A company that sells servo drives needs a matching motor under its own brand. Its customers build machine tools and handling axes, some of them vertical, which must not drop when the power goes off. The product is a three-phase AC servo motor, 220 V and 1.5 kW, with a position encoder and a brake for the parked axis. A contract motor works will make 20,000 a year. Its press can free only one piece a stroke, and money for new tooling is short, so tools should serve more than one piece where they can.

The motor replaces others on existing machines. It mounts on a 130 mm square face with four 9 mm holes on a 145 mm circle, and the M8 bolts go in from the motor's side. The pilot is 110 h7, 5 mm high. The shaft is 22 h6 and ends 57 mm from the face, with a 6 x 6 x 40 key and an M6 x 20 thread. Customers' cables need a four-pin and a seven-pin square socket of shell size 28 and a two-pin socket of size 12, all facing up.

| Need | Target or limit |
|---|---|
| Continuous duty, 40 °C air, no fan | 6 N m at 2500 rpm |
| Peak torque | 18 N m |
| Drive current | 6 A continuous, 18 A peak |
| Encoder | 23 bit |
| Brake without power | holds 12 N m |
| Brake supply | 24 V, at times 22 V; at most 1 A |
| Shaft load, 32 mm from the face | 500 N across, with 200 N toward the motor |
| Bearing life at that load | 20,000 h |
| Length behind the face | 260 mm |
| Height above the axis, sockets capped | 125 mm |
| Mass | 12 kg |
| Sealing, plugs in, shaft passage excepted | IP65 |
| Works cost | €130 |

## Design

**What the shaft and the brake must carry**

The side load acts 45.5 mm in front of the front bearing's middle, and the bearings stand 163.5 mm apart. The front one carries 500 × 209 / 163.5 = 639 N, the rear one 139 N. The shaft's largest bending moment is 500 × 45.5 = 22.8 N m, only 15 MPa in a 25 mm section. With 18 N m of torque and a fourfold notch effect it stays near 80 MPa; C45 endures over 200 MPa. Fits and shoulders therefore size the shaft, not strength.

The brake must hold 12 N m, but a lining's friction varies. I aim at 18 N m with a friction of 0.35, which still leaves 12 N m at 0.24.

**Where the brake goes**

From the face rearward come flange, wound housing, middle plate, brake, rear bearing and encoder. The brake could sit behind the rear bearing instead. The encoder would then ride on more than 50 mm of free shaft; now its seat starts 8 mm behind the bearing. The middle plate carries the brake and keeps lining dust off the magnets.

**Twelve short coils**

A winding spread over many slots runs smoothly, but its end turns cross each other and need about 20 mm at each end. Coils wound round single teeth need about 8 mm. The difference, some 23 mm, would use up nearly all the length I have left, so I take twelve tooth coils and eight poles.

The core is 60 mm long with a 74 mm bore, and the rotor is 72 mm across, which leaves a 1 mm gap. I estimate 0.75 T over a tooth pitch of 19.4 mm, or 0.87 mWb a tooth. Four coils of 36 turns in series then give 4.44 × 66.7 Hz × 144 × 0.00087 = 37 V a phase at 1000 rpm, 64 V between lines. That is 1.06 N m/A, so 6 A gives 6.4 N m. At 2500 rpm the motor generates 160 V, which leaves the drive 60 V to push current.

The magnets stand in two rows skewed by 7.5° against cogging. The tab in the rotor sheet's bore stands half the skew off a pole, so one sheet, turned over, makes both rows. Motor works often punch the rotor sheet out of the stator sheet's bore; this press frees one piece a stroke, so the rotor sheet has its own strip. The magnets are glued and wrapped in aramid.

**One profile for two housings**

Die-cast housings would need two large dies, and 1° of draft over 102 mm takes 1.8 mm a side. The cost aim decides for one extruded 6063 profile, sawn to 102 mm for the stator and 50 mm for the brake. Its corners are cut back to a 129 mm circle, so that M8 heads pass. Each side has a solid lobe for an M6 screw and fins, with a flat between them on the roof for the power block and the brake's socket.

The core is 0.18 mm larger than its 122 mm bore, at least 0.10 mm at the limits. With the housing at 100 °C and the core at 110 °C, aluminium outgrows steel by nearly 0.10 mm, so at worst the fit is barely tight. A spring pin clocks the core.

Flange, middle plate, shield, encoder cover and power block differ too much along their length for a profile. They are die-cast in A380 with drafted, cored-out walls, and machined only at seats, joint faces and holes.

**Holding the shaft**

The bearing behind a 22 mm shaft needs a larger bore, so the front one is a 6205. With 200 N of thrust its equivalent load is about 0.56 × 639 + 2 × 200 = 758 N. A rating of 14 kN gives 42,000 h at 2500 rpm. The wave spring's 150 N works against this thrust and is left out. It is fixed both ways: thrust toward the motor passes through a circlip to the bearing, and from there to a retainer plate with four M4 screws. The 6204 at the rear floats against a wave spring, so the shaft can grow with heat.

The shaft is C45, turned and ground at its seats. At 18 N m the output key's flanks see about 20 MPa.

**A brake that closes by itself**

Six springs of about 120 N press an armature on a friction disc. Two faces at a mean radius of 36 mm give 720 × 0.35 × 2 × 0.036 = 18 N m. The disc slides on a toothed hub. Its bore, 48.4 mm at the teeth, passes the 47 mm rear bearing, so a worn disc comes out with the bearing left on the shaft.

The coil has 830 turns of 0.38 mm wire, about 29 Ω, and draws 0.83 A at 24 V. The air gap is 0.25 mm. Post, disc and armature limits add to ±0.05 mm, so a new brake has 0.20 to 0.30 mm. I estimate that the hot coil still lifts the armature over 0.35 mm at 22 V.

**Sheets, mouldings and small steel parts**

Stator and rotor sheets come from progressive dies. The stator stack is welded in four notches; dimples lock the rotor sheets. One moulded insulator, turned over, serves both ends of the core, and moulded wedges shut the slots. Retainer, armature and counter plate are blanked, and the last two are ground because the brake works on their faces. The brake's pot, posts and hub are turned, and the hub's teeth are hobbed.

Bearings, encoder, sockets, seals, magnets, keys and screws are bought. A 23-bit encoder is no work for a motor shop.

**Keeping coolant out**

O-rings of 1.5 mm cord sit in 1.2 mm of room at all four spigots, a squeeze of a fifth. The M6 screws lie outside them. Retainer screws pass the flange inside its seal line, so each has a bonded seal. Under the cover and the power block, a metal land stops the screws when the 1 mm gasket is at 0.8 mm. The block's land also carries the earth to the roof, where the anodising must still be masked or milled off. The threads for cover and encoder are blind.

**Leads that can be reached**

A ring board joins the coils. Three phase leads rise through a grommet into the power block and lie there in a loop, so that the socket can be lifted and soldered. The earth lead has its own screw. The brake's leads end in a small header; a pigtail from the socket plugs in there, so no lead twists while the socket is screwed in. The encoder has a plug-in harness.

**Building round the shaft**

1. Wind and varnish the stator; drop it into the housing at 180 °C.
2. Shrink the rotor on the shaft; glue, wrap, magnetise and balance it.
3. Screw bearing and retainer to the flange in the open, press the flange on the shaft and fit the circlip.
4. Run the wound housing over the rotor on guides, against the magnets' pull.
5. Fit the middle plate and the brake. Release the brake, mesh the hub in view, and press on the rear bearing with the shaft's front end on the anvil.
6. Add the brake housing, plug in the brake, fit the shield and tighten the four long screws.
7. Fit lip seal, power block, encoder and cover.

For service the cover and the encoder come off first; then the shield slides off the rear bearing. Header and counter plate come off next, then the disc.

**Check against the brief**

- Interfaces: met, with four 9 mm holes on 145 mm, pilot 110 h7 x 5, shaft 22 h6 to 57 mm, key, thread and sockets as asked. The flange screws' heads lie 0.5 mm under the face.
- 6 N m at 2500 rpm, continuous: 6.4 N m at 6 A by calculation, 7% over on an estimated flux. Iron and friction losses must be worked out; torque and heat to be tested.
- Peak 18 N m: 19 N m at 18 A before saturation, which must be worked out; to be tested. If either torque falls short, the core must grow into the 24 mm left.
- Drive current: 6 A and 18 A are the design currents; to be tested together with the torque.
- Encoder, 23 bit: met by the bought unit.
- Brake 12 N m: 18 N m at a friction of 0.35; to be tested with the real lining.
- Brake supply: 0.83 A of 1 A, met. Release at 22 V, hot: to be tested.
- Shaft load: met, 80 of 200 MPa at the notches.
- Bearing life: 42,000 h against fatigue by calculation, for 20,000 h asked; the grease must last as long in the motor's heat, to be tested.
- Length: met, 236 of 260 mm.
- Height: met, 113 of 125 mm over the caps.
- Mass: met, 10.5 of 12 kg estimated.
- IP65: to be tested.
- Works cost: not costed; tools and parts must be quoted against €130 before release. The shared profile, rotor sheet and insulator serve it.
- 20,000 a year: the sheets take 4.8 million press strokes, whose time is still to be reckoned.

Weak spots: a brake that starts at a 0.30 mm gap has only 0.05 mm of wear before release at 22 V is in doubt, so it is for holding, not for stopping. Yet a power cut in motion makes it stop the axis. The posts must be matched for a smaller first gap or the coil made stronger, and the wear per stop found. The winding has no temperature sensor; the drive's overload trip must protect it. The core's fit is barely tight in the worst hot case, and there the pin is its second hold; if the motor proves hotter, the core must be made larger.

design.py (build123d, millimetres) builds the pieces and their assembly, and ends with product, the parts list, where each made piece names the folder of its shop programs. Its other words: bodies: what moves as one, the first standing still; joins: how the copies of a body hold; joints: a tree, each at 0 in the pose drawn; after: joints that move first; stops: copies that meet at the end of a range; springs: their two ends; cables: drawn only; order: each copy with the way it comes from, and how far; show: about six seconds of the product at work; stands: false if it is held, hung or bolted down; mounted: what a wall, door or bench holds; in_place: wound, tied or threaded where it sits; yearly: how many are made in a year; spec: the ratings, loads, sizes and flows of such a product; drives: what moves each axis; tools: tool points with their payload; tolerances: datums, sizes and fits that matter, by piece. Part 1 of 3:

FILE: design.py
"""AC servo motor, frame 130: 1.5 kW, 220 V, 2500 rpm, with holding brake and 23-bit encoder.

Pieces on the motor's axis are built along z, with +z toward the load (the brake's: toward the encoder) and +y up.
"""
import math
from functools import cache

from build123d import *


# ---- Stack of housings
FRAME = 130
AXIS_HEIGHT = FRAME / 2
FLANGE_T, STATOR_HOUSING_L, BAND_T, BRAKE_HOUSING_L, SHIELD_T, COVER_L = 14, 102, 7, 50, 12, 49
PAD_H = 1.2
GASKET_T, GASKET_GAP = 1, 0.8  # free, and squeezed
GASKET_BULGE = 0.4  # room beside a metal land
X_BAND = -FLANGE_T - STATOR_HOUSING_L
X_BRAKE_HOUSING = X_BAND - BAND_T
X_SHIELD = X_BRAKE_HOUSING - BRAKE_HOUSING_L
X_COVER = X_SHIELD - SHIELD_T - PAD_H - GASKET_GAP
STOCK = 0.5  # on cast faces that are machined
DRAFT, CORE_DRAFT, CAST_R = 1, 3, 0.6  # the castings' sides lean
LEAD_IN = 0.5

# ---- Section of the body: a square whose corners are cut back for the mounting bolts
ARM_W, RECESS_D, EDGE_R = 83, 129, 1
FIN_T, FIN_PITCH, FIRST_FIN, FINS = 1.5, 4.8, 5.6, 7
LAND_W, FIN_ROOT_D, FIN_R = 5.4, 128, 0.45
LOBE_GROOVES, LOBE_GROOVE_H, ROOF_GROOVES = 2, 2, 4
FLUTE_W, FLUTE_H, FLUTE_PITCH, FIRST_FLUTE, FLUTES = 2.4, 1, 4.3, 52.8, 3
TIE_PCD, TIE_ANGLE = 136, 31
TIE_HEAD_D, TIE_HEAD_H = 10.5, 6.5
TIE_THREAD_L = 16
BORE_D, EXTRUDED_BORE_D = 122, 120.5
SPIGOT_D, SPIGOT_L, SPIGOT_BORE = BORE_D - 0.04, 6, 116
ORING_BORE, ORING_CORD, ORING_ROOT_D, ORING_W, ORING_AT = 119, 1.5, 119.6, 2.15, 2.8
CLEAR = {3: 3.4, 4: 4.5, 6: 6.6}
PITCH = {3: 0.5, 4: 0.7, 6: 1, 12: 1}

# ---- Front flange: frame 130 interface, pilot 110 h7, four holes 9 on 145
FLANGE_R, PILOT_D, PILOT_H, MOUNT_PCD, MOUNT_D = 10, 109.98, 5, 145, 9
PILOT_BORE, NOSE_D, RIB_T, RIB_DROP, FRONT_RIBS = 103, 48, 3, 1, 8
WEB_FRONT, WEB_REAR, FRONT_BOSS_D = -3, -6.5, 60
CORNER_POCKET_AT, CORNER_POCKET_H, FLANGE_WALL, ARM_POCKET_AT, ARM_POCKET_H = 39, 8.5, 2.7, 17, 8.5
SEAL_D, SEAL_W, SEAL_STOP_D, X_SEAL = 40, 7, 36, -2.5  # ISO 6194 seal 25 x 40 x 7
FRONT_BEARING, X_FRONT_BEARING, FRONT_SHOULDER_D = (25, 52, 15), -21, 46  # 6205
RETAINER_PCD, RETAINER_D, RETAINER_BORE, RETAINER_T, RETAINER_HEAD_D = 62, 71, 46, 4.76, 7.5
BEARING_PROUD, RETAINER_FLATS, RETAINER_PILOT_D = 2, 66, FRONT_BEARING[1] + 0.1  # the outer ring stands out of its boss and pilots the retainer
RETAINER_PILOT_H = BEARING_PROUD - 0.15  # short of the boss, so that the retainer clamps the outer ring
X_BOSS_FACE = X_FRONT_BEARING + BEARING_PROUD
BONDED_SEAL = (7, 4.1, 1)  # under each retainer screw

# ---- Middle plate and rear shield
PLATE_WEB_T, PLATE_HOLE_D, PLATE_HUB_D = 3, 31, 38
BRAKE_SEAT_D, BRAKE_SEAT_H, BRAKE_BOSS_H = 8.4, 1, 6  # the plate carries the brake
REGISTER_AT, REGISTER_L, REGISTER_W, REGISTER_H = 54.7, 9.4, 4, 3.5
SHIELD_WALL, REAR_BOSS_D, REAR_BOSS_H, SHIELD_HOLE_D, SHIELD_RIBS, SHIELD_RIB_ANGLE = 3.2, 54, 3.5, 30, 6, 45
PLATE_WEB = (PLATE_WEB_T - BAND_T) / 2
Z_BRAKE_SEAT = PLATE_WEB - PLATE_WEB_T - BRAKE_SEAT_H
REAR_BEARING, X_REAR_BEARING = (20, 47, 14), -184  # 6204
WAVE_H, WAVE_T, WAVE_D, WAVE_BORE, WAVE_PRESS = 2, 0.5, 46, 39, 0.15
SHIM_BORE, SHIM_T = 37, 0.5  # DIN 988 37 x 47
COVER_PILOT_D, COVER_LAND_D, X_ENCODER_FOOT = 70.6, 75, -190

# ---- Encoder cover
COVER_W, COVER_ARM_W, COVER_RECESS_D, COVER_PLATE_T = 83, 55, 81.4, 7
DRUM_D, DRUM_R, DISH_D, DISH_H = 75, 1.5, 65, 0.7
COVER_BORE, COVER_END_T = 71, 3
COVER_PCD = 85
COVER_THREAD_L = 8
COVER_FIN_L, COVER_FIN_T, COVER_FINS, COVER_PAD_W = 38, 2.5, (-26.2, -20.3, -14.2, 12), 16.6
COVER_FIN_R, COVER_FIN_ROOT_R = 0.9, 0.5
COVER_FIN_REACH = {0: 41.2, 180: 41.2, 270: 40.2}
SEAT_H, SEAT_L, SEAT_SHOULDER, SEAT_COVE_ANGLE, SEAT_COVE_R = 55, 40, 41.5, 50, 4
SEAT_FLOOR, WINDOW_W = 44, (-11.2, 16.2)

# ---- Sockets, power block and caps
X_POWER, X_BRAKE_SOCKET, X_ENCODER_SOCKET = -94, -157, X_COVER - SEAT_L / 2
BLOCK_W, BLOCK_H, BLOCK_R = 41.4, 23, 2
POCKET_W, POCKET_BOSS_D, BLOCK_FLOOR = 34.5, 6.6, 3.5
BLOCK_SCREWS, LEAD_HOLE_D, LEAD_HOLE_AT, BLOCK_LAND_W, BLOCK_LAND_R = (17, 24), 13, -8, 33, 3
GROMMET_BORE, GROMMET_D, GROMMET_L = 10.5, 15, 9.7
EARTH_AT, EARTH_BOSS_D, EARTH_BOSS_H, LUG_T, LUG_L = (9, -3.5), 8, 6, 0.8, 9.5
SOCKET_W, SOCKET_T, SOCKET_HOLES, SOCKET_THREAD_L = 39.5, 3.2, 31, 7  # shell size 28
SOCKET_NECK_D, SOCKET_D, SOCKET_H, CUP_L = 30, 33, 22, 7.5
POWER_PIN_PCD, POWER_PIN_ANGLE = 12, 225  # earth, then U, V, W
BRIDGE_W, BRIDGE_T = 4, 0.8  # from the earth pin to the power socket's shell
SIGNAL_PINS = [(3.5 * (k % 2 * 2 - 1), 2.4 * (k - 3)) for k in range(7)]
CAP_H, CAP_D, CAP_SKIRT_L, CAP_LIP_D, CAP_LIP_T, CAP_RING = 24.5, 35.6, 15.7, 39.5, 1.7, (26, 30)
CAP_BEAD = 0.5
PULL_REACH, STRAP_W, STRAP_T, STRAP_REACH = 27, 8, 1.1, 28
BRAKE_SOCKET_D, BRAKE_SOCKET_H, BRAKE_NUT_D, BRAKE_NUT_H = 13.6, 12, 16, 3  # shell size 12
LOCK_DIMPLES, LOCK_DIMPLE_D, LOCK_DIMPLE_H, LOCK_DIMPLE_AT = 3, 2.6, 0.7, 7.8  # for the balls of the plug's lock
BRAKE_SOCKET_THREAD, BRAKE_PIN_AT, BRAKE_CUP_L = 12, 2.2, 8
SOCKET_CORD, SOCKET_GLAND_D, SOCKET_GLAND_H = 1, 14.5, 0.75

# ---- Shaft: end 22 h6 x 57 with a DIN 6885 key 6 x 6 x 40, tapped M6 x 20
SHAFT_D, SHAFT_END, END_THREAD_L = 21.99, 57, 20
X_SHOULDER = PILOT_H + 1.5  # a hub that is drawn home runs clear of the pilot and the nose
KEY, KEY_DEPTH, X_KEY = (6, 6, 40), 3.5, 32
K5, P9 = 0.006, 0.03  # interference of the bearing seats and of the keys
SHOULDER_D, ROTOR_SEAT_D, COLLAR_D, COLLAR_L, WAIST_D, HUB_SEAT_D = 31, 36.06, 40, 5, 30, 24.99
NECK_D, TAIL_D, X_TAIL, TAIL_L, TAIL_THREAD_L = 14, 8.99, -192, 16, 10
CLIP_ROOT_D, CLIP_T, CLIP_GROOVE_W, RELIEF_W, RELIEF_H = 23.9, 1.2, 1.3, 2, 0.3  # DIN 471 25
HUB_KEY, HUB_KEY_DEPTH = (8, 7, 14), 4  # DIN 6885 section
TAB_W, TAB_PLAY, TAB_SLOT_L, TAB_SLOT_DEPTH = 5, 0.1, 70, 2  # keyway for the rotor sheets' tabs

# ---- Stator and rotor: 12 slots, 8 poles, air gap 1; 64 V per 1000 rpm, 6.4 N m at 6 A, 18 N m at 18 A
SHEET_T, SHEETS, X_STACK = 0.5, 120, -90
STACK_L = SHEET_T * SHEETS
SHRINK_FIT = 0.18  # tight within its limits up to a housing at 100 C and a core at 110 C
TEETH, STATOR_D, STATOR_BORE, TOOTH_W, SHOE_AT, YOKE_AT, SLOT_GAP = 12, BORE_D + SHRINK_FIT, 74, 10.5, 38.6, 53.5, 3
PUNCH_R, WELDS, WELD_NOTCH_W, WELD_NOTCH_H = 0.3, 4, 5, 1
STATOR_PIN, X_STATOR_PIN, PIN_NOTCH_W, PIN_NOTCH_H = (4, 6), -82, 4.1, 2.4  # ISO 8752 4 x 6
LINER_T, LINER_PLAY, LINER_DRAFT, END_PLATE_T, END_PLATE_D = 1.1, 0.05, 0.5, 1.6, 115
LAP_L, LAP_PLAY, LAP_END_PLAY, LAP_DRAFT = 4, 0.1, 0.5, 3  # the liners of the two ends lap each other
LINER_R, ROOT_GROOVE_W, ROOT_GROOVE_H = LINER_T / 2, 1.3, 0.6  # inside corners; those at the iron's edge are sunk in the end plate
MOUTH_W, MOUTH_FLARE, SHUT_OFF = 3.6, 15, 2.5  # of a liner; the parting line crosses the wall's edge at the last angle
INNER_FENCE_AT, INNER_FENCE_H, OUTER_FENCE_AT, OUTER_FENCE_H, FENCE_DRAFT = 38.3, 9.5, 53.9, 12, 0.6  # their faces away from the winding
PEG_AT, PEG_D, PEG_H = 53, 1.5, 2.4
WEDGE_L, WEDGE_W, WEDGE_T, WEDGE_WEB_T, WEDGE_H, WEDGE_R = 70, 7, 0.85, 1.1, 13, 0.5
COIL_IN, COIL_OUT, COIL_GAP, COIL_R, WIRE_D, COIL_END_AT = 40.9, 52, 1.6, 1.5, 1, (49, 6)
BOARD_D, BOARD_BORE, BOARD_T, TERMINAL_AT, TERMINAL_TEETH = 116, 77, 1.6, 55.5, (4, 3, 2)  # U, V, W turn it anticlockwise, seen from the load
POLES, ROTOR_BORE, ROTOR_FLAT, ROTOR_RIB_D = 8, 36, 31.6, 69.4
DIMPLES, DIMPLE_PCD, DIMPLE_D, DIMPLE_H, DIMPLE_FIT, RING_RECESS_D, RING_RECESS_H = 4, 49, 3, 0.3, 0.02, 55, 0.4
MAGNET_W, MAGNET_D, ROTOR_D, RING_D, RING_T = 23, 71.2, 72, 70, 3.04
MAGNET_L, SKEW = STACK_L / 2 - 0.1, 7.5  # two rows, half a cogging period apart

# ---- Brake: six springs of 120 N on two faces at radius 36 hold 18 N m with a friction of 0.35.
# The coil pulls 1300 N hot at 24 V; at 22 V it still lifts the armature over a gap of 0.35.
# Its pieces are built from the pot's back, with +z toward the encoder.
POT_D, POT_L, POT_BORE = 102, 26, 35
POT_GROOVE, POT_GROOVE_H, POT_LEAD_D, POT_LEAD_ANGLE, POT_LEAD_AT, LEAD_BAY_D, LEAD_BAY_AT = (62, 85), 19, 5, 150, 16, 10, 42
BOBBIN_BORE, BARREL_D, BARREL_R, BOBBIN_D, BOBBIN_L, CHEEK_T, WINDING_D, POTTING_T = 62.2, 64.3, 0.4, 84.4, 18, (1.3, 1.1), 83.4, 0.7  # cheeks at root and rim
GATE_FLAT = 0.6  # on the bobbin's rim
BRAKE_LEAD_D, BRAKE_LEAD_PITCH, BUSH_HEAD_D, BUSH_HEAD_H = 1.4, 2, 7, 1
HEADER, HEADER_AT, HEADER_ANGLE, HEADER_LUG_T, HEADER_PITCH, BRAKE_PLUG, BRAKE_PLUG_IN = (6, 12, 5.5), 6.6, 135, 1.5, 2.5, (4.8, 9, 3.4), 5
BRAKE_PCD, POT_SCREW_ANGLE, POST_ANGLE, POST_THREAD_L = 93, 45, 105, 10
BRAKE_GAP, ARMATURE_T, ARMATURE_BORE, DISC_T, COUNTER_T = 0.25, 6, 35, 6, 4.5
POST_D, POST_BORE, POST_L, NOTCH_W = 7.5, 4.2, BRAKE_GAP + ARMATURE_T + DISC_T, 8
DISC_D, LINING_BORE, DISC_RELIEF, DISC_STOCK, COUNTER_D, COUNTER_BORE, EAR_W = 84, 60, 0.4, 0.25, 85, 58, 14
SPRINGS, SPRING_PCD, SPRING_POCKET_D, SPRING_POCKET_H = 6, 51, 8.5, 20
SPRING_D, SPRING_WIRE, SPRING_COILS, SPRING_FREE_L, SPRING_L = 8.2, 1.4, 9, 29, SPRING_POCKET_H + BRAKE_GAP
HUB_MODULE, HUB_TEETH, HUB_L, HUB_BORE, HUB_BACKLASH, X_HUB = 1.5, 34, 11, 25.02, 0.1, -166.5  # a worn disc comes off over the rear bearing
X_POT = X_BAND + Z_BRAKE_SEAT
Z_GROOVE = POT_L - POT_GROOVE_H
Z_ARMATURE = POT_L + BRAKE_GAP
Z_DISC = Z_ARMATURE + ARMATURE_T
Z_COUNTER = Z_DISC + DISC_T
Z_HEADER = Z_COUNTER + COUNTER_T

# ---- Encoder
ENCODER_D, ENCODER_L, ENCODER_HUB_D, ENCODER_FEET, FLEXURE_T, FLEXURE_W = 48, 23, 14, 60, 0.3, 18
ENCODER_SOCKET_AT, PLUG, PLUG_PITCH, FOOT_THREAD_L = 15, (16, 4.5, 7), 2, 5.5
X_ENCODER = X_TAIL - 1.5
SEMS_H = 1.3  # flat and spring washer under a pan head

ON_FLOOR = (Align.CENTER, Align.CENTER, Align.MIN)
HANGING = (Align.CENTER, Align.CENTER, Align.MAX)


def polar(radius, angle):
    return radius * math.cos(math.radians(angle)), radius * math.sin(math.radians(angle))


def circle_of(pcd, count, angle=0):
    return [polar(pcd / 2, angle + 360 * k / count) for k in range(count)]


def corners(length, width):
    return [(a * length / 2, b * width / 2) for a, b in ((1, 1), (-1, 1), (-1, -1), (1, -1))]


def slope(angle):
    return math.tan(math.radians(angle))


TIES = circle_of(TIE_PCD, 4, TIE_ANGLE)
MOUNT_HOLES = circle_of(MOUNT_PCD, 4, 45)
RETAINER_HOLES = circle_of(RETAINER_PCD, 4, 45)
COVER_HOLES = circle_of(COVER_PCD, 4, TIE_ANGLE)
POT_HOLES = circle_of(BRAKE_PCD, 3, POT_SCREW_ANGLE)
BRAKE_SEAT_ANGLE = 180 - POT_SCREW_ANGLE
BRAKE_SEATS = circle_of(BRAKE_PCD, 3, BRAKE_SEAT_ANGLE)
POSTS = circle_of(BRAKE_PCD, 3, POST_ANGLE)
HEADER_HOLE = polar(BRAKE_PCD / 2, HEADER_ANGLE)
DIMPLE_PLACES = circle_of(DIMPLE_PCD, DIMPLES, 45 + SKEW / 2)
SPRING_POCKETS = circle_of(SPRING_PCD, SPRINGS, POST_ANGLE + 30)
FEET = circle_of(ENCODER_FEET, 2)
POWER_PINS = circle_of(POWER_PIN_PCD, 4, POWER_PIN_ANGLE)
SOCKET_SCREWS = corners(SOCKET_HOLES, SOCKET_HOLES)
PEGS = circle_of(2 * PEG_AT / math.cos(math.pi / TEETH), 4, 45)


# ---------------------------------------------------------------- shared features
def half_section(points):
    """A closed outline of (radius, z), to be revolved."""
    with BuildSketch(Plane.XZ) as sketch:
        Polygon(*points, align=None)
    return sketch.sketch


def at_height(sketch, z):
    return sketch.moved(Location((0, 0, z)))


def stepped_outline(width, arm, recess_d, edge_r):
    """A square with its corners cut back to a circle."""
    with BuildSketch() as sketch:
        Rectangle(width, arm)
        Rectangle(arm, width)
        Circle(recess_d / 2)
        fillet(sketch.vertices().group_by(lambda v: round(math.hypot(v.X, v.Y), 2))[-1], edge_r)
    return sketch.sketch


def core(sketch, z, depth, draft=CORE_DRAFT, radius=0.8):
    """What a die's core takes out, from z over depth: drafted, with a round floor edge."""
    with BuildPart() as part:
        extrude(at_height(sketch, z), abs(depth), dir=(0, 0, math.copysign(1, depth)), taper=draft)
        if radius:
            fillet(part.edges().group_by(Axis.Z)[0 if depth < 0 else -1], radius)
    return part.part


def pin(d, z, depth, draft=CORE_DRAFT):
    """A tapered round pin or boss, d across at z."""
    with BuildPart() as part:
        revolve(half_section([(0, z), (d / 2, z), (d / 2 - abs(depth) * slope(draft), z + depth), (0, z + depth)]), Axis.Z)
    return part.part


def boss(d, z, height, draft=CORE_DRAFT):
    """A tapered boss on a cast face at z, blended at its foot."""
    sunk, skirt = z - math.copysign(STOCK, height), d / 2 + CAST_R
    with BuildPart() as part:
        with BuildSketch(Plane.XZ) as section:
            Polygon((0, sunk), (skirt, sunk), (skirt, z), (d / 2, z), (d / 2 - abs(height) * slope(draft), z + height), (0, z + height), align=None)
            fillet(section.vertices().sort_by_distance((d / 2, z, 0))[0], CAST_R)
        revolve(axis=Axis.Z)
    return part.part


def drill_depth(size, length):
    """Full-diameter depth of the hole drilled for a blind thread."""
    return length + 1.6 * PITCH[size]


def tapped(size, length):
    """A blind tapped hole from z = 0 down."""
    r, deep = (size - PITCH[size]) / 2, drill_depth(size, length)
    with BuildPart() as part:
        revolve(half_section([(0, 0), (size / 2, 0), (size / 2, -length), (r, -length), (r, -deep), (0, -deep - r / slope(59))]), Axis.Z)
    return part.part


def spigot_path(z, way, rim):
    """Turned contour of a joint face at z and its spigot, from the spigot's end outward."""
    r, end = SPIGOT_D / 2, z + way * SPIGOT_L
    return [(SPIGOT_BORE / 2 - 1, end), (r - 0.4, end), (r, end - way), (r, z), (rim, z)]


def cast_spigot(z, way):
    r, end = SPIGOT_D / 2 + STOCK, z + way * (SPIGOT_L + STOCK)
    return [(r + 0.7, z + way * STOCK), (r + 0.3, z + way * (STOCK + 0.2)), (r + 0.12, z + way * (STOCK + 0.7)), (r, end), (SPIGOT_BORE / 2, end)]


def beyond(path, z):
    """The stock between a turned contour and the plane z."""
    return half_section([*path, (path[-1][0], z), (path[0][0], z)])


def inside(path):
    """What a bored contour takes out."""
    return half_section([*path, (0, path[-1][1]), (0, path[0][1])])


def groove(root_d, z, width, reach=3):
    return half_section([(root_d / 2, z), (root_d / 2 + reach, z), (root_d / 2 + reach, z + width), (root_d / 2, z + width)])


def oring_groove(z, way):
    return groove(ORING_ROOT_D, z + way * ORING_AT - ORING_W / 2, ORING_W)


@cache
def arm_pockets():
    """Two pockets that core out one arm of a joint face, outside its spigot."""
    with BuildSketch() as sketch:
        with Locations((FRAME / 2 - FLANGE_WALL + 0.3, ARM_POCKET_AT)):
            Rectangle(20, TIES[0][1] - TIE_HEAD_D / 2 - 1.5 - ARM_POCKET_AT, align=(Align.MAX, Align.MIN))
        with Locations((FRAME / 2 - FLANGE_WALL + 0.3, -ARM_POCKET_AT)):
            Rectangle(20, ARM_W / 2 - FLANGE_WALL - ARM_POCKET_AT, align=(Align.MAX, Align.MAX))
        Circle(SPIGOT_D / 2 + STOCK + 0.75, mode=Mode.SUBTRACT)
        fillet(sketch.vertices(), 1.15)
    return sketch.sketch


def arm_cores(z, way):
    return [core(arm_pockets(), z, way * (ARM_POCKET_H + STOCK), 3.2, 0.6).moved(place) for place in PolarLocations(0, 4).local_locations]


def socket_pocket():
    """The room under a square socket, between the bosses of its four screws."""
    with BuildSketch() as sketch:
        Rectangle(POCKET_W, POCKET_W)
        with Locations(*corners(SOCKET_HOLES + POCKET_BOSS_D, SOCKET_HOLES + POCKET_BOSS_D)):
            RectangleRounded(2 * POCKET_BOSS_D, 2 * POCKET_BOSS_D, POCKET_BOSS_D / 2, mode=Mode.SUBTRACT)
        fillet(sketch.vertices().group_by(lambda v: round(max(abs(v.X), abs(v.Y)), 2))[-1], 1.6)
    return sketch.sketch


# ---------------------------------------------------------------- extruded housings
def half_side(lobe, roof):
    """Corners of the outline from the middle of the +x side up to the recess."""
    half, wall = FRAME / 2, ARM_W / 2
    starts = [LAND_W / 2] + [FIRST_FIN + k * FIN_PITCH + FIN_T / 2 for k in range(FINS)]
    points = []
    for k, start in enumerate(starts):
        end, from_edge = FIRST_FIN + k * FIN_PITCH - FIN_T / 2, len(starts) - k
        if not roof or from_edge <= ROOF_GROOVES:
            floor = [half - LOBE_GROOVE_H if lobe and from_edge <= LOBE_GROOVES else math.sqrt(FIN_ROOT_D ** 2 / 4 - y * y) for y in (start, end)]
            points += [(half, start), (floor[0], start), (floor[1], end), (half, end)]
    points.append((half, wall))
    for k in reversed(range(FLUTES)):
        outer, inner = (FIRST_FLUTE + k * FLUTE_PITCH + way * FLUTE_W / 2 for way in (1, -1))
        points += [(outer, wall), (outer, wall - FLUTE_H), (inner, wall - FLUTE_H), (inner, wall)]
    return points + [(math.sqrt(RECESS_D ** 2 / 4 - wall ** 2), wall)]


def turned_by(points, angle):
    c, s = polar(1, angle)
    return [(x * c - y * s, x * s + y * c) for x, y in points]


@cache
def housing_profile():
    """The finned section. Each side has one solid lobe, for a tie screw; the roof has a flat."""
    sides = [turned_by([(x, -y) for x, y in half_side(False, angle == 90)[::-1]] + half_side(True, angle == 90), angle) for angle in (0, 90, 180, 270)]
    with BuildSketch() as sketch:
        with BuildLine():
            for side, following in zip(sides, sides[1:] + sides[:1]):
                FilletPolyline(*side, radius=FIN_R)
                RadiusArc(side[-1], following[0], -RECESS_D / 2)
        make_face()
        Circle(EXTRUDED_BORE_D / 2, mode=Mode.SUBTRACT)
    return sketch.sketch


def housing_bore(length, seat):
    """Bored contours: the front seat of that depth, and the rear spigot's seat behind a ramp."""
    r, raw, rear = BORE_D / 2, EXTRUDED_BORE_D / 2 - 0.3, SPIGOT_L + 1 - length
    return ([(r + LEAD_IN, 0), (r, -2 * LEAD_IN), (r, -seat), (raw, -seat)],
            [(raw, rear + 3), (r, rear), (r, 2 * LEAD_IN - length), (r + LEAD_IN, -length)])


STATOR_BORES = housing_bore(STATOR_HOUSING_L, -FLANGE_T - X_STACK)
BRAKE_BORES = housing_bore(BRAKE_HOUSING_L, SPIGOT_L + 1)
ROOF = Plane((0, FRAME / 2, 0), x_dir=(0, 0, 1), z_dir=(0, 1, 0))
ROOF_SCREWS = [(X_POWER + FLANGE_T + x, y) for x, y in corners(*BLOCK_SCREWS)]
ROOF_LEAD_HOLE = (X_POWER + FLANGE_T + LEAD_HOLE_AT, 0)
ROOF_PIN_HOLE = (X_STATOR_PIN + FLANGE_T, 0)
ROOF_SOCKET_HOLE = (X_BRAKE_SOCKET - X_BRAKE_HOUSING, 0)


def make_stator_housing():
    with BuildPart() as part:
        extrude(housing_profile(), -STATOR_HOUSING_L)
        for path in STATOR_BORES:
            revolve(inside(path), Axis.Z, mode=Mode.SUBTRACT)
        with Locations(*TIES):
            with Locations(Location(), Location((0, 0, -STATOR_HOUSING_L), (180, 0, 0))):
                add(tapped(6, TIE_THREAD_L), mode=Mode.SUBTRACT)
        with BuildSketch(ROOF):
            with Locations(ROOF_LEAD_HOLE):
                Circle(LEAD_HOLE_D / 2)
            with Locations(ROOF_PIN_HOLE):
                Circle(STATOR_PIN[0] / 2)
            with Locations(*ROOF_SCREWS):
                Circle(3 / 2)
        extrude(amount=-10, mode=Mode.SUBTRACT)
    return part.part


def make_brake_housing():
    with BuildPart() as part:
        extrude(housing_profile(), -BRAKE_HOUSING_L)
        for path in BRAKE_BORES:
            revolve(inside(path), Axis.Z, mode=Mode.SUBTRACT)
        with Locations(*TIES):
            Hole(CLEAR[6] / 2)
        with Locations(ROOF):
            with Locations(ROOF_SOCKET_HOLE):
                CounterBoreHole(BRAKE_SOCKET_THREAD / 2, SOCKET_GLAND_D / 2, SOCKET_GLAND_H, 10)
    return part.part


# ---------------------------------------------------------------- die castings
FLANGE_RIM, BODY_RIM = 90, 79  # radii that clear the corners
FLANGE_DRAFT = 1.2 * DRAFT
Z_FRONT_SHOULDER = X_FRONT_BEARING + FRONT_BEARING[2]
FLANGE_FRONT = [(PILOT_D / 2 - LEAD_IN, PILOT_H), (PILOT_D / 2, PILOT_H - LEAD_IN), (PILOT_D / 2, 0), (FLANGE_RIM, 0)]
FLANGE_REAR = spigot_path(-FLANGE_T, -1, FLANGE_RIM)
FLANGE_BOSS_FACE = [(FRONT_BEARING[1] / 2 - 2, X_BOSS_FACE), (RETAINER_D / 2 + 2, X_BOSS_FACE)]
FLANGE_SEAL_BORE = [(SEAL_D / 2 + LEAD_IN, PILOT_H), (SEAL_D / 2, PILOT_H - 1), (SEAL_D / 2, X_SEAL), (SEAL_STOP_D / 2 - 1, X_SEAL)]
FLANGE_BEARING_BORE = [(FRONT_BEARING[1] / 2 + LEAD_IN, X_BOSS_FACE), (FRONT_BEARING[1] / 2, X_BOSS_FACE + LEAD_IN),
                       (FRONT_BEARING[1] / 2, Z_FRONT_SHOULDER), (FRONT_SHOULDER_D / 2, Z_FRONT_SHOULDER), (FRONT_SHOULDER_D / 2, Z_FRONT_SHOULDER + 1),
                       (SEAL_STOP_D / 2, Z_FRONT_SHOULDER + 1), (SEAL_STOP_D / 2, X_SEAL + 1)]


@cache
def flange_casting():
    rear, top, boss_end, rim_end = -FLANGE_T - STOCK, PILOT_H + STOCK, X_BOSS_FACE - STOCK, -FLANGE_T - SPIGOT_L - STOCK
    with BuildSketch() as pockets:
        Circle(PILOT_BORE / 2 - 0.6)
        Circle(NOSE_D / 2 + 0.6, mode=Mode.SUBTRACT)
        with PolarLocations(PILOT_D / 3, FRONT_RIBS):
            Rectangle(PILOT_D / 3, RIB_T, mode=Mode.SUBTRACT)
        with PolarLocations(RETAINER_PCD / 2 - 5, 4, 45):
            SlotCenterToCenter(10, RETAINER_HEAD_D + 4, mode=Mode.SUBTRACT)
        fillet(pockets.vertices(), 1.8)
    with BuildSketch() as room:
        Circle(SPIGOT_BORE / 2)
        Circle(FRONT_BOSS_D / 2, mode=Mode.SUBTRACT)
        with Locations(*RETAINER_HOLES):
            Circle((RETAINER_D - RETAINER_PCD) / 2 - 0.3, mode=Mode.SUBTRACT)
    with BuildSketch() as corner_pocket:  # cores out the corners beside the mounting holes
        RectangleRounded(FRAME - 2 * FLANGE_WALL, FRAME - 2 * FLANGE_WALL, FLANGE_R - FLANGE_WALL)
        with Locations((CORNER_POCKET_AT, CORNER_POCKET_AT)):
            Rectangle(FRAME, FRAME, align=(Align.MIN, Align.MIN), mode=Mode.INTERSECT)
        Circle(SPIGOT_BORE / 2 + FLANGE_WALL, mode=Mode.SUBTRACT)
        with Locations(TIES[0]):
            Circle(TIE_HEAD_D / 2 + FLANGE_WALL - 0.5, mode=Mode.SUBTRACT)
        fillet([v for v in corner_pocket.vertices() if min(v.X, v.Y) < MOUNT_HOLES[0][0]], 1.5)
    with BuildPart() as part:
        with BuildSketch(Plane.XY.offset(rear)):
            RectangleRounded(FRAME, FRAME, FLANGE_R)
        extrude(amount=FLANGE_T + 2 * STOCK, taper=FLANGE_DRAFT)
        pilot = PILOT_D / 2 + STOCK
        revolve(half_section([(0, top), (pilot, top), (pilot + 0.15, STOCK + 0.85), (pilot + 0.4, STOCK + 0.25), (pilot + 1, STOCK),
                              *cast_spigot(-FLANGE_T, -1), (PILOT_BORE / 2, boss_end), (0, boss_end)]), Axis.Z)
        rib_top = PILOT_H - RIB_DROP
        revolve(half_section([(NOSE_D / 2, top), (NOSE_D / 2 + 0.3, rib_top), (PILOT_BORE / 2 - 0.3, rib_top), (PILOT_BORE / 2, top)]), Axis.Z, mode=Mode.SUBTRACT)
        add(core(pockets.sketch, rib_top, WEB_FRONT - rib_top, 3.7), mode=Mode.SUBTRACT)
        add(core(room.sketch, rim_end, WEB_REAR - rim_end, 2.5, 1.2), mode=Mode.SUBTRACT)
        with PolarLocations(0, 4):
            add(core(corner_pocket.sketch, STOCK, -STOCK - CORNER_POCKET_H, 3.3, 0.6), mode=Mode.SUBTRACT)
        with Locations(*MOUNT_HOLES):
            add(boss(MOUNT_D + 2 * FLANGE_WALL + 0.6, -CORNER_POCKET_H, CORNER_POCKET_H + STOCK, 3.3))
        add(arm_cores(rear, 1), mode=Mode.SUBTRACT)
        seat, seal, neck = FRONT_BEARING[1] / 2 - 0.3, SEAL_D / 2 - 0.3, SEAL_STOP_D / 2 - STOCK
        with BuildSketch(Plane.XZ) as bore:
            Polygon((0, top), (seal, top), (seal - 0.5, X_SEAL + STOCK), (neck + 0.1, X_SEAL + STOCK), (neck, X_SEAL - 1),
                    (neck + 0.1, Z_FRONT_SHOULDER + STOCK), (FRONT_SHOULDER_D / 2 - STOCK, Z_FRONT_SHOULDER + STOCK),
                    (FRONT_SHOULDER_D / 2 - 0.4, Z_FRONT_SHOULDER - STOCK), (seat - 0.65, Z_FRONT_SHOULDER - STOCK), (seat, boss_end), (0, boss_end), align=None)
            fillet([step.sort_by(Axis.X)[-1] for step in bore.vertices().group_by(Axis.Y)[1:-1] if len(step) > 1], CAST_R)
        revolve(axis=Axis.Z, mode=Mode.SUBTRACT)
        with Locations(*MOUNT_HOLES):
            add(pin(MOUNT_D - STOCK, STOCK, rear - STOCK, 2.5), mode=Mode.SUBTRACT)
        with Locations(*TIES):
            add(pin(TIE_HEAD_D - STOCK, STOCK, -TIE_HEAD_H, 4), mode=Mode.SUBTRACT)
            add(pin(CLEAR[6] + 0.2, STOCK, rear - STOCK, 3.5), mode=Mode.SUBTRACT)
        with Locations(*RETAINER_HOLES):
            add(pin(RETAINER_HEAD_D - STOCK, rib_top, STOCK - rib_top, 5), mode=Mode.SUBTRACT)
            add(pin(CLEAR[4] - 0.3, STOCK, -10, 3.2), mode=Mode.SUBTRACT)
    return part.part


def make_front_flange():
    with BuildPart() as part:
        add(flange_casting())
        revolve(beyond([(0, PILOT_H), *FLANGE_FRONT], 10), Axis.Z, mode=Mode.SUBTRACT)
        for path in (FLANGE_REAR, FLANGE_BOSS_FACE):
            revolve(beyond(path, -25), Axis.Z, mode=Mode.SUBTRACT)
        for path in (FLANGE_SEAL_BORE, FLANGE_BEARING_BORE):
            revolve(inside(path), Axis.Z, mode=Mode.SUBTRACT)
        revolve(oring_groove(-FLANGE_T, -1), Axis.Z, mode=Mode.SUBTRACT)
        with Locations(*MOUNT_HOLES):
            Hole(MOUNT_D / 2)
        with Locations(*TIES):
            CounterBoreHole(CLEAR[6] / 2, TIE_HEAD_D / 2, TIE_HEAD_H)
        with Locations(*[(x, y, PILOT_H) for x, y in RETAINER_HOLES]):
            CounterBoreHole(CLEAR[4] / 2, RETAINER_HEAD_D / 2, PILOT_H + BONDED_SEAL[2])
    return part.part


PLATE_FRONT, PLATE_REAR = spigot_path(0, 1, BODY_RIM), spigot_path(-BAND_T, -1, BODY_RIM)
PLATE_BORE = [(PLATE_HOLE_D / 2, 4), (PLATE_HOLE_D / 2, PLATE_WEB - PLATE_WEB_T - 1)]
REGISTER_R, Z_REGISTER = POT_D / 2 + 0.03, Z_BRAKE_SEAT - REGISTER_H
PLATE_REGISTER = [(REGISTER_R + 1, Z_REGISTER - 0.5), (REGISTER_R, Z_REGISTER + 0.5), (REGISTER_R, Z_BRAKE_SEAT), (40.5, Z_BRAKE_SEAT)]


@cache
def plate_casting():
    rear, web_rear, wall, hole = -BAND_T - STOCK, PLATE_WEB - PLATE_WEB_T, SPIGOT_BORE / 2 - 0.5, PLATE_HOLE_D / 2 - 0.8
    with BuildPart() as register:  # three of these lugs centre the brake
        with BuildSketch(Plane.XY.offset(web_rear)):
            Rectangle(REGISTER_L, REGISTER_W)
        extrude(amount=web_rear - Z_REGISTER, dir=(0, 0, -1), taper=5)
        with Locations((0, 0, web_rear)):
            Box(REGISTER_L + 2 * CAST_R, REGISTER_W + 2 * CAST_R, STOCK, align=ON_FLOOR)
        fillet([e for e in register.edges().group_by(Axis.Z)[2] if abs(e.center().X) <= REGISTER_L / 2 + 0.01 and abs(e.center().Y) <= REGISTER_W / 2 + 0.01], CAST_R)
    with BuildPart() as part:
        extrude(at_height(stepped_outline(FRAME, ARM_W, RECESS_D, EDGE_R), STOCK), BAND_T + 2 * STOCK, dir=(0, 0, -1), taper=1.7 * DRAFT)
        Cylinder(SPIGOT_BORE / 2 + 1, 4 * BAND_T, mode=Mode.SUBTRACT)
        with BuildSketch(Plane.XZ) as section:
            Polygon(*cast_spigot(0, 1), (wall, PLATE_WEB), (PLATE_HUB_D / 2 + 0.3, PLATE_WEB), (PLATE_HUB_D / 2, 3), (hole + 0.5, 3),
                    (hole, web_rear), (wall, web_rear), *cast_spigot(-BAND_T, -1)[::-1], align=None)
            fillet([v for v in section.vertices() if abs(v.X - wall) < 0.01 or abs(v.X - PLATE_HUB_D / 2 - 0.3) < 0.01], 1.5)
        revolve(axis=Axis.Z)
        with Locations(*BRAKE_SEATS):  # seats of the brake, and the bosses of its screws
            add(boss(BRAKE_SEAT_D, web_rear, -BRAKE_SEAT_H - STOCK))
            add(boss(BRAKE_SEAT_D, PLATE_WEB, BRAKE_BOSS_H))
        with PolarLocations(REGISTER_AT, 3, BRAKE_SEAT_ANGLE):
            add(register.part)
        with Locations(*TIES):
            add(pin(CLEAR[6] - STOCK, rear, STOCK - rear, 3.5), mode=Mode.SUBTRACT)
    return part.part


def make_middle_plate():
    with BuildPart() as part:
        add(plate_casting())
        revolve(beyond(PLATE_FRONT, 10), Axis.Z, mode=Mode.SUBTRACT)
        revolve(beyond(PLATE_REAR, -20), Axis.Z, mode=Mode.SUBTRACT)
        revolve(inside(PLATE_BORE), Axis.Z, mode=Mode.SUBTRACT)
        revolve(inside(PLATE_REGISTER), Axis.Z, mode=Mode.SUBTRACT)
        revolve(oring_groove(0, 1), Axis.Z, mode=Mode.SUBTRACT)
        revolve(oring_groove(-BAND_T, -1), Axis.Z, mode=Mode.SUBTRACT)
        with Locations(*TIES):
            Hole(CLEAR[6] / 2)
        with Locations(*BRAKE_SEATS):
            Hole(4 / 2)
    return part.part


Z_PAD, Z_FOOT = -SHIELD_T - PAD_H, X_ENCODER_FOOT - X_SHIELD
Z_LAND = Z_PAD - GASKET_GAP  # the cover is screwed down on this ring, which sets the gasket's squeeze
Z_SEAT_FLOOR = X_REAR_BEARING - WAVE_H - SHIM_T - X_SHIELD
REAR_SEAT_R = REAR_BEARING[1] / 2 + 0.01
SHIELD_FRONT = spigot_path(0, 1, BODY_RIM)
SHIELD_REAR = [(SHIELD_HOLE_D / 2 - 2, Z_FOOT), (COVER_PILOT_D / 2 - LEAD_IN, Z_FOOT), (COVER_PILOT_D / 2, Z_FOOT + LEAD_IN), (COVER_PILOT_D / 2, Z_LAND),
               (COVER_LAND_D / 2, Z_LAND), (COVER_LAND_D / 2, Z_PAD), (52, Z_PAD)]
SHIELD_BORE = [(REAR_SEAT_R + 1, REAR_BOSS_H + 0.5), (REAR_SEAT_R, REAR_BOSS_H - 0.5), (REAR_SEAT_R, Z_SEAT_FLOOR), (SHIELD_HOLE_D / 2, Z_SEAT_FLOOR), (SHIELD_HOLE_D / 2, Z_FOOT - 1)]


@cache
def shield_casting():
    floor, rim_end, foot = SHIELD_WALL - SHIELD_T, SPIGOT_L + STOCK, Z_FOOT - STOCK
    with BuildSketch() as pockets:  # between the ribs
        Circle(SPIGOT_BORE / 2 - 0.6)
        Circle(REAR_BOSS_D / 2 + 0.45, mode=Mode.SUBTRACT)
        with PolarLocations(SPIGOT_BORE / 3, SHIELD_RIBS, SHIELD_RIB_ANGLE):
            Rectangle(SPIGOT_BORE / 3, RIB_T - 1, mode=Mode.SUBTRACT)
        fillet(pockets.vertices(), 2)
    with BuildPart() as part:
        extrude(at_height(stepped_outline(FRAME, ARM_W, RECESS_D, 1.5 * EDGE_R), STOCK), SHIELD_T + STOCK, dir=(0, 0, -1), taper=1.3 * DRAFT)
        fillet(part.edges().group_by(Axis.Z)[0], 0.8 * EDGE_R)
        extrude(at_height(stepped_outline(COVER_W, COVER_ARM_W, COVER_RECESS_D, EDGE_R), -SHIELD_T), PAD_H + STOCK, dir=(0, 0, -1), taper=4)
        add(pin(COVER_LAND_D + 3 * STOCK, Z_PAD, Z_LAND - STOCK - Z_PAD, 10))
        add(boss(COVER_PILOT_D + 3 * STOCK, Z_LAND - STOCK, Z_FOOT - Z_LAND))
        revolve(inside(cast_spigot(0, 1)), Axis.Z)
        with BuildSketch(Plane.XZ) as room:
            Polygon((SPIGOT_BORE / 2, rim_end), (SPIGOT_BORE / 2 - 0.4, -RIB_DROP), (REAR_BOSS_D / 2 + 0.25, -RIB_DROP), (REAR_BOSS_D / 2, REAR_BOSS_H),
                    (REAR_SEAT_R - 0.3, REAR_BOSS_H), (REAR_SEAT_R - 1, Z_SEAT_FLOOR + STOCK), (SHIELD_HOLE_D / 2 - 0.3, Z_SEAT_FLOOR + STOCK),
                    (SHIELD_HOLE_D / 2 - 0.7, foot), (0, foot), (0, rim_end), align=None)
            fillet(room.vertices().sort_by_distance((REAR_SEAT_R, Z_SEAT_FLOOR, 0))[0], CAST_R)
        revolve(axis=Axis.Z, mode=Mode.SUBTRACT)
        add(core(pockets.sketch, -RIB_DROP, floor + RIB_DROP, 3.3, 2 * CAST_R), mode=Mode.SUBTRACT)
        with Locations(*COVER_HOLES):
            add(boss(6.9, floor, 6.5, 3.5))
        add(arm_cores(STOCK, -1), mode=Mode.SUBTRACT)
        with Locations(*TIES):
            add(pin(TIE_HEAD_D - STOCK, -SHIELD_T, TIE_HEAD_H - STOCK, 4), mode=Mode.SUBTRACT)
            add(pin(CLEAR[6] + 0.2, -SHIELD_T, SHIELD_T + STOCK, 4), mode=Mode.SUBTRACT)
    return part.part


def make_rear_shield():
    with BuildPart() as part:
        add(shield_casting())
        revolve(beyond(SHIELD_FRONT, 10), Axis.Z, mode=Mode.SUBTRACT)
        revolve(beyond(SHIELD_REAR, -20), Axis.Z, mode=Mode.SUBTRACT)
        revolve(inside(SHIELD_BORE), Axis.Z, mode=Mode.SUBTRACT)
        revolve(oring_groove(0, 1), Axis.Z, mode=Mode.SUBTRACT)
        with Locations(*[Location((x, y, -SHIELD_T), (180, 0, 0)) for x, y in TIES]):
            CounterBoreHole(CLEAR[6] / 2, TIE_HEAD_D / 2, TIE_HEAD_H)
        with Locations(*[Location((x, y, Z_PAD), (180, 0, 0)) for x, y in COVER_HOLES]):
            add(tapped(3, COVER_THREAD_L), mode=Mode.SUBTRACT)
        with Locations(*[Location((x, y, Z_FOOT), (180, 0, 0)) for x, y in FEET]):
            add(tapped(3, FOOT_THREAD_L), mode=Mode.SUBTRACT)
    return part.part


SEAT = Plane((0, SEAT_H, -SEAT_L / 2), x_dir=(0, 0, 1), z_dir=(0, 1, 0))


@cache
def cover_room():
    """The inside of the drum."""
    floor = COVER_END_T - COVER_L
    with BuildPart() as part:
        with BuildSketch(Plane.XZ) as room:
            Polygon((0, STOCK), (COVER_BORE / 2 + 0.8, STOCK), (COVER_BORE / 2, -0.6), (COVER_BORE / 2 + floor * slope(1.4), floor), (0, floor), align=None)
            fillet(room.vertices().group_by(Axis.Y)[0].sort_by(Axis.X)[-1], 1.5)
        revolve(axis=Axis.Z)
    return part.part


@cache
def seat_room():
    """The pocket under the encoder's socket, and its window into the drum."""
    with BuildSketch() as window:
        with Locations((0, WINDOW_W[0])):
            Rectangle(POCKET_W - 2, WINDOW_W[1] - WINDOW_W[0], align=(Align.CENTER, Align.MIN))
        with Locations(*corners(SOCKET_HOLES + POCKET_BOSS_D, SOCKET_HOLES + POCKET_BOSS_D)):
            RectangleRounded(2 * POCKET_BOSS_D + 1.6, 2 * POCKET_BOSS_D + 1.6, POCKET_BOSS_D / 2, mode=Mode.SUBTRACT)
    with BuildPart() as part:
        with Locations(SEAT):
            add(core(socket_pocket(), 2, SEAT_FLOOR - SEAT_H - 2, 2.6, 0.6))
            add(core(window.sketch, SEAT_FLOOR - SEAT_H + 1, -18, 2.4, 0))
    return part.part


def drum_radius(z, under=0.04):
    """Just under the drum's skin, where the blends of the fins and the seat begin."""
    return DRUM_D / 2 + (COVER_L + z) * slope(DRAFT) - under


def on_drum(sketch, z):
    """The corners where something leaves the drum's circle."""
    return [v for v in sketch.vertices() if abs(math.hypot(v.X, v.Y) - drum_radius(z)) < 0.001 and abs(v.Y) > 0.001]


@cache
def cover_casting():
    root = -COVER_PLATE_T
    with BuildSketch() as fins:  # fins and pads, on both sides and below
        Circle(drum_radius(root))
        for side, reach in COVER_FIN_REACH.items():
            for y, width in [(y, COVER_FIN_T) for y in COVER_FINS] + [(0, COVER_PAD_W)]:
                with Locations(Rotation(0, 0, side) * Location((reach, y))):
                    RectangleRounded(17, width, COVER_FIN_R, align=(Align.MAX, Align.CENTER))
        fillet(on_drum(fins, root), COVER_FIN_ROOT_R)
    with BuildSketch() as seat:  # the socket's seat, with a cove for the near screw
        half, top = BLOCK_W / 2, SEAT_H + 1.1
        Circle(drum_radius(STOCK))
        Polygon((half, 0), (half, top), (-half, top), (-half, SEAT_SHOULDER), (SEAT_SHOULDER / slope(SEAT_COVE_ANGLE) - half, 0), align=None)
        near, far = sorted(on_drum(seat, STOCK), key=lambda v: v.X)
        fillet(near, SEAT_COVE_R)
        fillet(seat.vertices().sort_by_distance(far)[0], 1.5)
        fillet(seat.vertices().sort_by_distance((-half, SEAT_SHOULDER, 0))[0], 1.5)
    with BuildPart() as part:
        extrude(at_height(stepped_outline(COVER_W + 0.2, COVER_ARM_W + 0.6, COVER_RECESS_D, 0.8 * EDGE_R), STOCK), COVER_PLATE_T + STOCK, dir=(0, 0, -1), taper=1.8 * DRAFT)
        with BuildSketch(Plane.XZ) as drum:
            Polygon((0, 0), (drum_radius(0, 0), 0), (DRUM_D / 2, -COVER_L), (DISH_D / 2, -COVER_L), (DISH_D / 2 - 0.2, DISH_H - COVER_L), (0, DISH_H - COVER_L), align=None)
            fillet([v for v in drum.vertices() if 0 < v.X <= DISH_D / 2 + 0.01], 0.25)
            fillet(drum.vertices().group_by(Axis.Y)[0].sort_by(Axis.X)[-1], DRUM_R)
        revolve(axis=Axis.Z)
        add(core(fins.sketch, root, -COVER_FIN_L - root, DRAFT, 0))
        add(core(seat.sketch, STOCK, -SEAT_L - STOCK, DRAFT, 0.7))
        add(cover_room(), mode=Mode.SUBTRACT)
        add(seat_room(), mode=Mode.SUBTRACT)
    return part.part


def make_encoder_cover():
    with BuildPart() as part:
        add(cover_casting())
        split(bisect_by=Plane.XY, keep=Keep.BOTTOM)
        split(bisect_by=SEAT, keep=Keep.BOTTOM)
        with Locations(*COVER_HOLES):
            Hole(CLEAR[3] / 2, COVER_PLATE_T + 1)
        with Locations(SEAT):
            with Locations(*SOCKET_SCREWS):
                add(tapped(3, SOCKET_THREAD_L), mode=Mode.SUBTRACT)
    return part.part


@cache
def block_casting():
    top, bottom = BLOCK_H + STOCK, -GASKET_GAP - STOCK
    with BuildPart() as part:
        with BuildSketch(Plane.XY.offset(top)):
            RectangleRounded(BLOCK_W, BLOCK_W, BLOCK_R)
        extrude(amount=top - bottom, dir=(0, 0, -1), taper=DRAFT)
        add(core(socket_pocket(), top, BLOCK_FLOOR - top, 2.2, 0.6), mode=Mode.SUBTRACT)
        with Locations(EARTH_AT):
            add(boss(EARTH_BOSS_D + 0.2, BLOCK_FLOOR, EARTH_BOSS_H + STOCK - BLOCK_FLOOR, 5))
        with Locations((LEAD_HOLE_AT, 0)):
            add(pin(LEAD_HOLE_D - STOCK, BLOCK_FLOOR, bottom - BLOCK_FLOOR, 5), mode=Mode.SUBTRACT)
    return part.part

def make_power_block():
    """Its land stands on the bare roof, inside the gasket: it sets the squeeze and carries the earth."""
    with BuildPart() as part:
        add(block_casting())
        split(bisect_by=Plane.XY.offset(-GASKET_GAP), keep=Keep.TOP)
        with BuildSketch():
            Rectangle(BLOCK_W, BLOCK_W)
            RectangleRounded(BLOCK_LAND_W, BLOCK_LAND_W, BLOCK_LAND_R, mode=Mode.SUBTRACT)
        extrude(amount=-GASKET_GAP, mode=Mode.SUBTRACT)
        split(bisect_by=Plane.XY.offset(BLOCK_H), keep=Keep.BOTTOM)
        with Locations((*EARTH_AT, EARTH_BOSS_H)):
            Cylinder(EARTH_BOSS_D / 2 + 0.5, 1, align=ON_FLOOR, mode=Mode.SUBTRACT)
            Hole(4 / 2)
        with Locations(*corners(*BLOCK_SCREWS)):
            Hole(CLEAR[3] / 2, BLOCK_FLOOR + 1)
        with Locations((LEAD_HOLE_AT, 0)):
            Hole(LEAD_HOLE_D / 2, BLOCK_FLOOR + 1)
        with Locations(*[(x, y, BLOCK_H) for x, y in SOCKET_SCREWS]):
            add(tapped(3, SOCKET_THREAD_L), mode=Mode.SUBTRACT)
    return part.part


# ---------------------------------------------------------------- caps and gaskets
CAP_GRIP_D = SOCKET_D - 0.3
CAP_ROOF = GASKET_GAP + SOCKET_H


@cache
def cap_room():
    """The inside, with a bead at the skirt's mouth that springs in under the socket's band."""
    r, mouth = CAP_GRIP_D / 2, CAP_H - CAP_SKIRT_L
    with BuildPart() as part:
        revolve(inside([(r + 0.12, -1), (r + 0.02, mouth), (r - CAP_BEAD, mouth + 0.25), (r - CAP_BEAD, mouth + 0.5), (r, mouth + 1.1), (r - 0.12, CAP_ROOF)]), Axis.Z)
    return part.part


def make_dust_cap():
    """Cap, strap and the socket's gasket, in one soft moulding."""
    seat = (GASKET_GAP - GASKET_T) / 2
    with BuildPart() as part:
        with BuildSketch(Plane.XY.offset(seat)):
            RectangleRounded(SOCKET_W, SOCKET_W, 3)
            with Locations(*SOCKET_SCREWS):
                Circle(CLEAR[3] / 2, mode=Mode.SUBTRACT)
        extrude(amount=GASKET_T)
        with BuildSketch(Plane.XY.offset(CAP_H - CAP_LIP_T)) as lip:
            Circle(CAP_LIP_D / 2)
            with Locations((0, PULL_REACH / 2)):
                RectangleRounded(STRAP_W, PULL_REACH, STRAP_W / 2 - 0.5)
            fillet([v for v in lip.vertices() if 0 < v.Y < CAP_LIP_D / 2], 2.5)
        extrude(amount=CAP_LIP_T)
        add(pin(CAP_D, CAP_H - CAP_LIP_T, CAP_LIP_T - CAP_SKIRT_L, 0.3))
        with BuildSketch(Plane.YZ):
            with BuildLine():
                for inset in (0, STRAP_T):
                    top, foot, reach = CAP_H - inset, seat + inset * GASKET_T / STRAP_T, STRAP_REACH - inset
                    Line((-CAP_GRIP_D / 2 - 1, top), (-CAP_LIP_D / 2, top))
                    Spline((-CAP_LIP_D / 2, top), (-reach, 0.55 * CAP_H), (-SOCKET_W / 2, foot), tangents=((-1, 0), (1, 0)), tangent_scalars=(1.3, 1.3))
                    Line((-SOCKET_W / 2, foot), (-CAP_GRIP_D / 2 - 1, foot))
                Line((-CAP_GRIP_D / 2 - 1, CAP_H), (-CAP_GRIP_D / 2 - 1, CAP_H - STRAP_T))
                Line((-CAP_GRIP_D / 2 - 1, seat), (-CAP_GRIP_D / 2 - 1, seat + GASKET_T))
            make_face()
        extrude(amount=STRAP_W / 2, both=True)
        add(cap_room(), mode=Mode.SUBTRACT)
        with BuildSketch(Plane.XY.offset(CAP_H)):
            Circle(CAP_RING[1] / 2)
            Circle(CAP_RING[0] / 2, mode=Mode.SUBTRACT)
        extrude(amount=-0.3, mode=Mode.SUBTRACT)
    return part.part


def make_cover_gasket():
    with BuildPart() as part:
        with BuildSketch():
            add(stepped_outline(COVER_W, COVER_ARM_W, COVER_RECESS_D, EDGE_R))
            Circle(COVER_LAND_D / 2 + GASKET_BULGE, mode=Mode.SUBTRACT)
            with Locations(*COVER_HOLES):
                Circle(CLEAR[3] / 2, mode=Mode.SUBTRACT)
        extrude(amount=GASKET_T)
    return part.part


def make_block_gasket():
    with BuildPart() as part:
        with BuildSketch():
            RectangleRounded(BLOCK_W - 1, BLOCK_W - 1, BLOCK_R)
            RectangleRounded(BLOCK_LAND_W + 2 * GASKET_BULGE, BLOCK_LAND_W + 2 * GASKET_BULGE, BLOCK_LAND_R + GASKET_BULGE, mode=Mode.SUBTRACT)
        extrude(amount=GASKET_T)
    return part.part


# ---------------------------------------------------------------- shaft and rotor
X_RING = X_STACK - RING_T
X_HUB_KEY = X_HUB + 1 + HUB_KEY[2] / 2
# Steps of the shaft from the load's end: diameter, where the step ends, chamfer of its free edge, ground or not
SHAFT_FRONT = [(SHAFT_D, X_SHOULDER, 1, True), (FRONT_BEARING[0] + K5, X_FRONT_BEARING, 0.3, True), (SHOULDER_D, X_STACK + STACK_L + RING_T + 1, LEAD_IN, False),
               (ROTOR_SEAT_D, X_RING, 0.8, True), (COLLAR_D, X_RING - COLLAR_L, 0.3, False)]
# and from the encoder's end
SHAFT_REAR = [(TAIL_D, X_TAIL, LEAD_IN, True), (NECK_D, X_REAR_BEARING - 2, 0.3, False), (REAR_BEARING[0] + K5, X_REAR_BEARING + REAR_BEARING[2], 0.8, True),
              (HUB_SEAT_D, X_HUB + HUB_L, LEAD_IN, True), (WAIST_D, X_RING - COLLAR_L, LEAD_IN, False)]
CLIP_GROOVES = (Z_FRONT_SHOULDER, X_HUB - CLIP_GROOVE_W)
# Keyways, all in line: width, length, middle, seat's diameter, depth
KEYWAYS = [(KEY[0] - P9, KEY[2], X_KEY, SHAFT_D, KEY_DEPTH), (TAB_W, TAB_SLOT_L, X_STACK + (TAB_SLOT_L - TAB_W) / 2, ROTOR_SEAT_D, TAB_SLOT_DEPTH),
           (HUB_KEY[0] - P9, HUB_KEY[2], X_HUB_KEY, HUB_SEAT_D, HUB_KEY_DEPTH)]


def shaft_path(steps, z, way, stock=0):
    """The contour from the end at z; stock is left on the ground steps."""
    path = []
    for d, end, edge, ground in steps:
        more = stock * ground
        path += [(d / 2 - edge, z), (d / 2 + more, z + way * (edge + more)), (d / 2 + more, end)]
        z = end
    return path


def reliefs(steps, way):
    """Root diameter and lower z of the groove at each ground shoulder."""
    return [(round(d) - 2 * RELIEF_H, min(end, end - way * RELIEF_W)) for d, end, _, ground in steps if ground]


def make_shaft():
    tail = X_TAIL - TAIL_L
    with BuildPart() as part:
        revolve(inside(shaft_path(SHAFT_FRONT, SHAFT_END, -1) + shaft_path(SHAFT_REAR, tail, 1)[::-1]), Axis.Z)
        for d, z in reliefs(SHAFT_FRONT, -1) + reliefs(SHAFT_REAR, 1):
            revolve(groove(d, z, RELIEF_W, 1), Axis.Z, mode=Mode.SUBTRACT)
        for z in CLIP_GROOVES:
            revolve(groove(CLIP_ROOT_D, z, CLIP_GROOVE_W, 1), Axis.Z, mode=Mode.SUBTRACT)
        for end, size, length in ((Location((0, 0, SHAFT_END)), 6, END_THREAD_L), (Location((0, 0, tail), (180, 0, 0)), 4, TAIL_THREAD_L)):
            with Locations(end):
                add(tapped(size, length), mode=Mode.SUBTRACT)
                Cone(0, 0.65 * size, 0.65 * size / slope(30), align=HANGING, mode=Mode.SUBTRACT)  # DIN 332 centre
        for width, length, middle, d, depth in KEYWAYS:
            with BuildSketch(Plane((0, d / 2 - depth, middle), x_dir=(0, 0, 1), z_dir=(0, 1, 0))):
                SlotOverall(length, width)
            extrude(amount=COLLAR_D / 2, mode=Mode.SUBTRACT)
    return part.part


def make_rotor_lamination():
    """Eight flats for the magnets, with a rib between each two; a tab in the bore drives the shaft.

    The tab stands half the skew off a pole, so the same sheet, turned over, makes the second row.
    Half-sheared dimples lock each sheet to the next.
    """
    with BuildPart() as part:
        with BuildSketch():
            Circle(ROTOR_RIB_D / 2)
            with PolarLocations(ROTOR_FLAT + 3, POLES, SKEW / 2):
                Rectangle(6, MAGNET_W + 0.2, mode=Mode.SUBTRACT)
            Circle(ROTOR_BORE / 2, mode=Mode.SUBTRACT)
            with Locations((0, ROTOR_SEAT_D / 2 - TAB_SLOT_DEPTH + 2 * TAB_PLAY)):
                RectangleRounded(TAB_W - TAB_PLAY, 2 * TAB_SLOT_DEPTH, 0.5, align=(Align.CENTER, Align.MIN))
        extrude(amount=SHEET_T)
        with Locations(*DIMPLE_PLACES):
            Cylinder(DIMPLE_D / 2, SHEET_T + DIMPLE_H, align=ON_FLOOR)
            Cylinder((DIMPLE_D - DIMPLE_FIT) / 2, DIMPLE_H, align=ON_FLOOR, mode=Mode.SUBTRACT)
    return part.part


RING_INSIDE = [(RING_RECESS_D / 2, RING_T), (RING_RECESS_D / 2, RING_T - RING_RECESS_H), (ROTOR_BORE / 2, RING_T - RING_RECESS_H), (ROTOR_BORE / 2, 0)]


def make_balance_ring():
    """Its recess clears the dimples of the last sheet."""
    with BuildPart() as part:
        revolve(half_section([*RING_INSIDE, (RING_D / 2, 0), (RING_D / 2, RING_T)]), Axis.Z)
    return part.part


def make_magnet():
    with BuildPart() as part:
        with BuildSketch():
            Circle(MAGNET_D / 2)
            with Locations((ROTOR_FLAT + 5, 0)):
                Rectangle(10, MAGNET_W, mode=Mode.INTERSECT)
        extrude(amount=MAGNET_L)
    return part.part


def tube(outside, bore, length):
    with BuildPart() as part:
        with BuildSketch():
            Circle(outside / 2)
            Circle(bore / 2, mode=Mode.SUBTRACT)
        extrude(amount=length)
    return part.part


def make_rotor_band():
    return tube(ROTOR_D, MAGNET_D, STACK_L)


RETAINER_PILOT = [(RETAINER_PILOT_D / 2 + 0.3, RETAINER_T), (RETAINER_PILOT_D / 2, RETAINER_T - 0.3), (RETAINER_PILOT_D / 2, RETAINER_T - RETAINER_PILOT_H),
                  (RETAINER_BORE / 2 - 1, RETAINER_T - RETAINER_PILOT_H)]
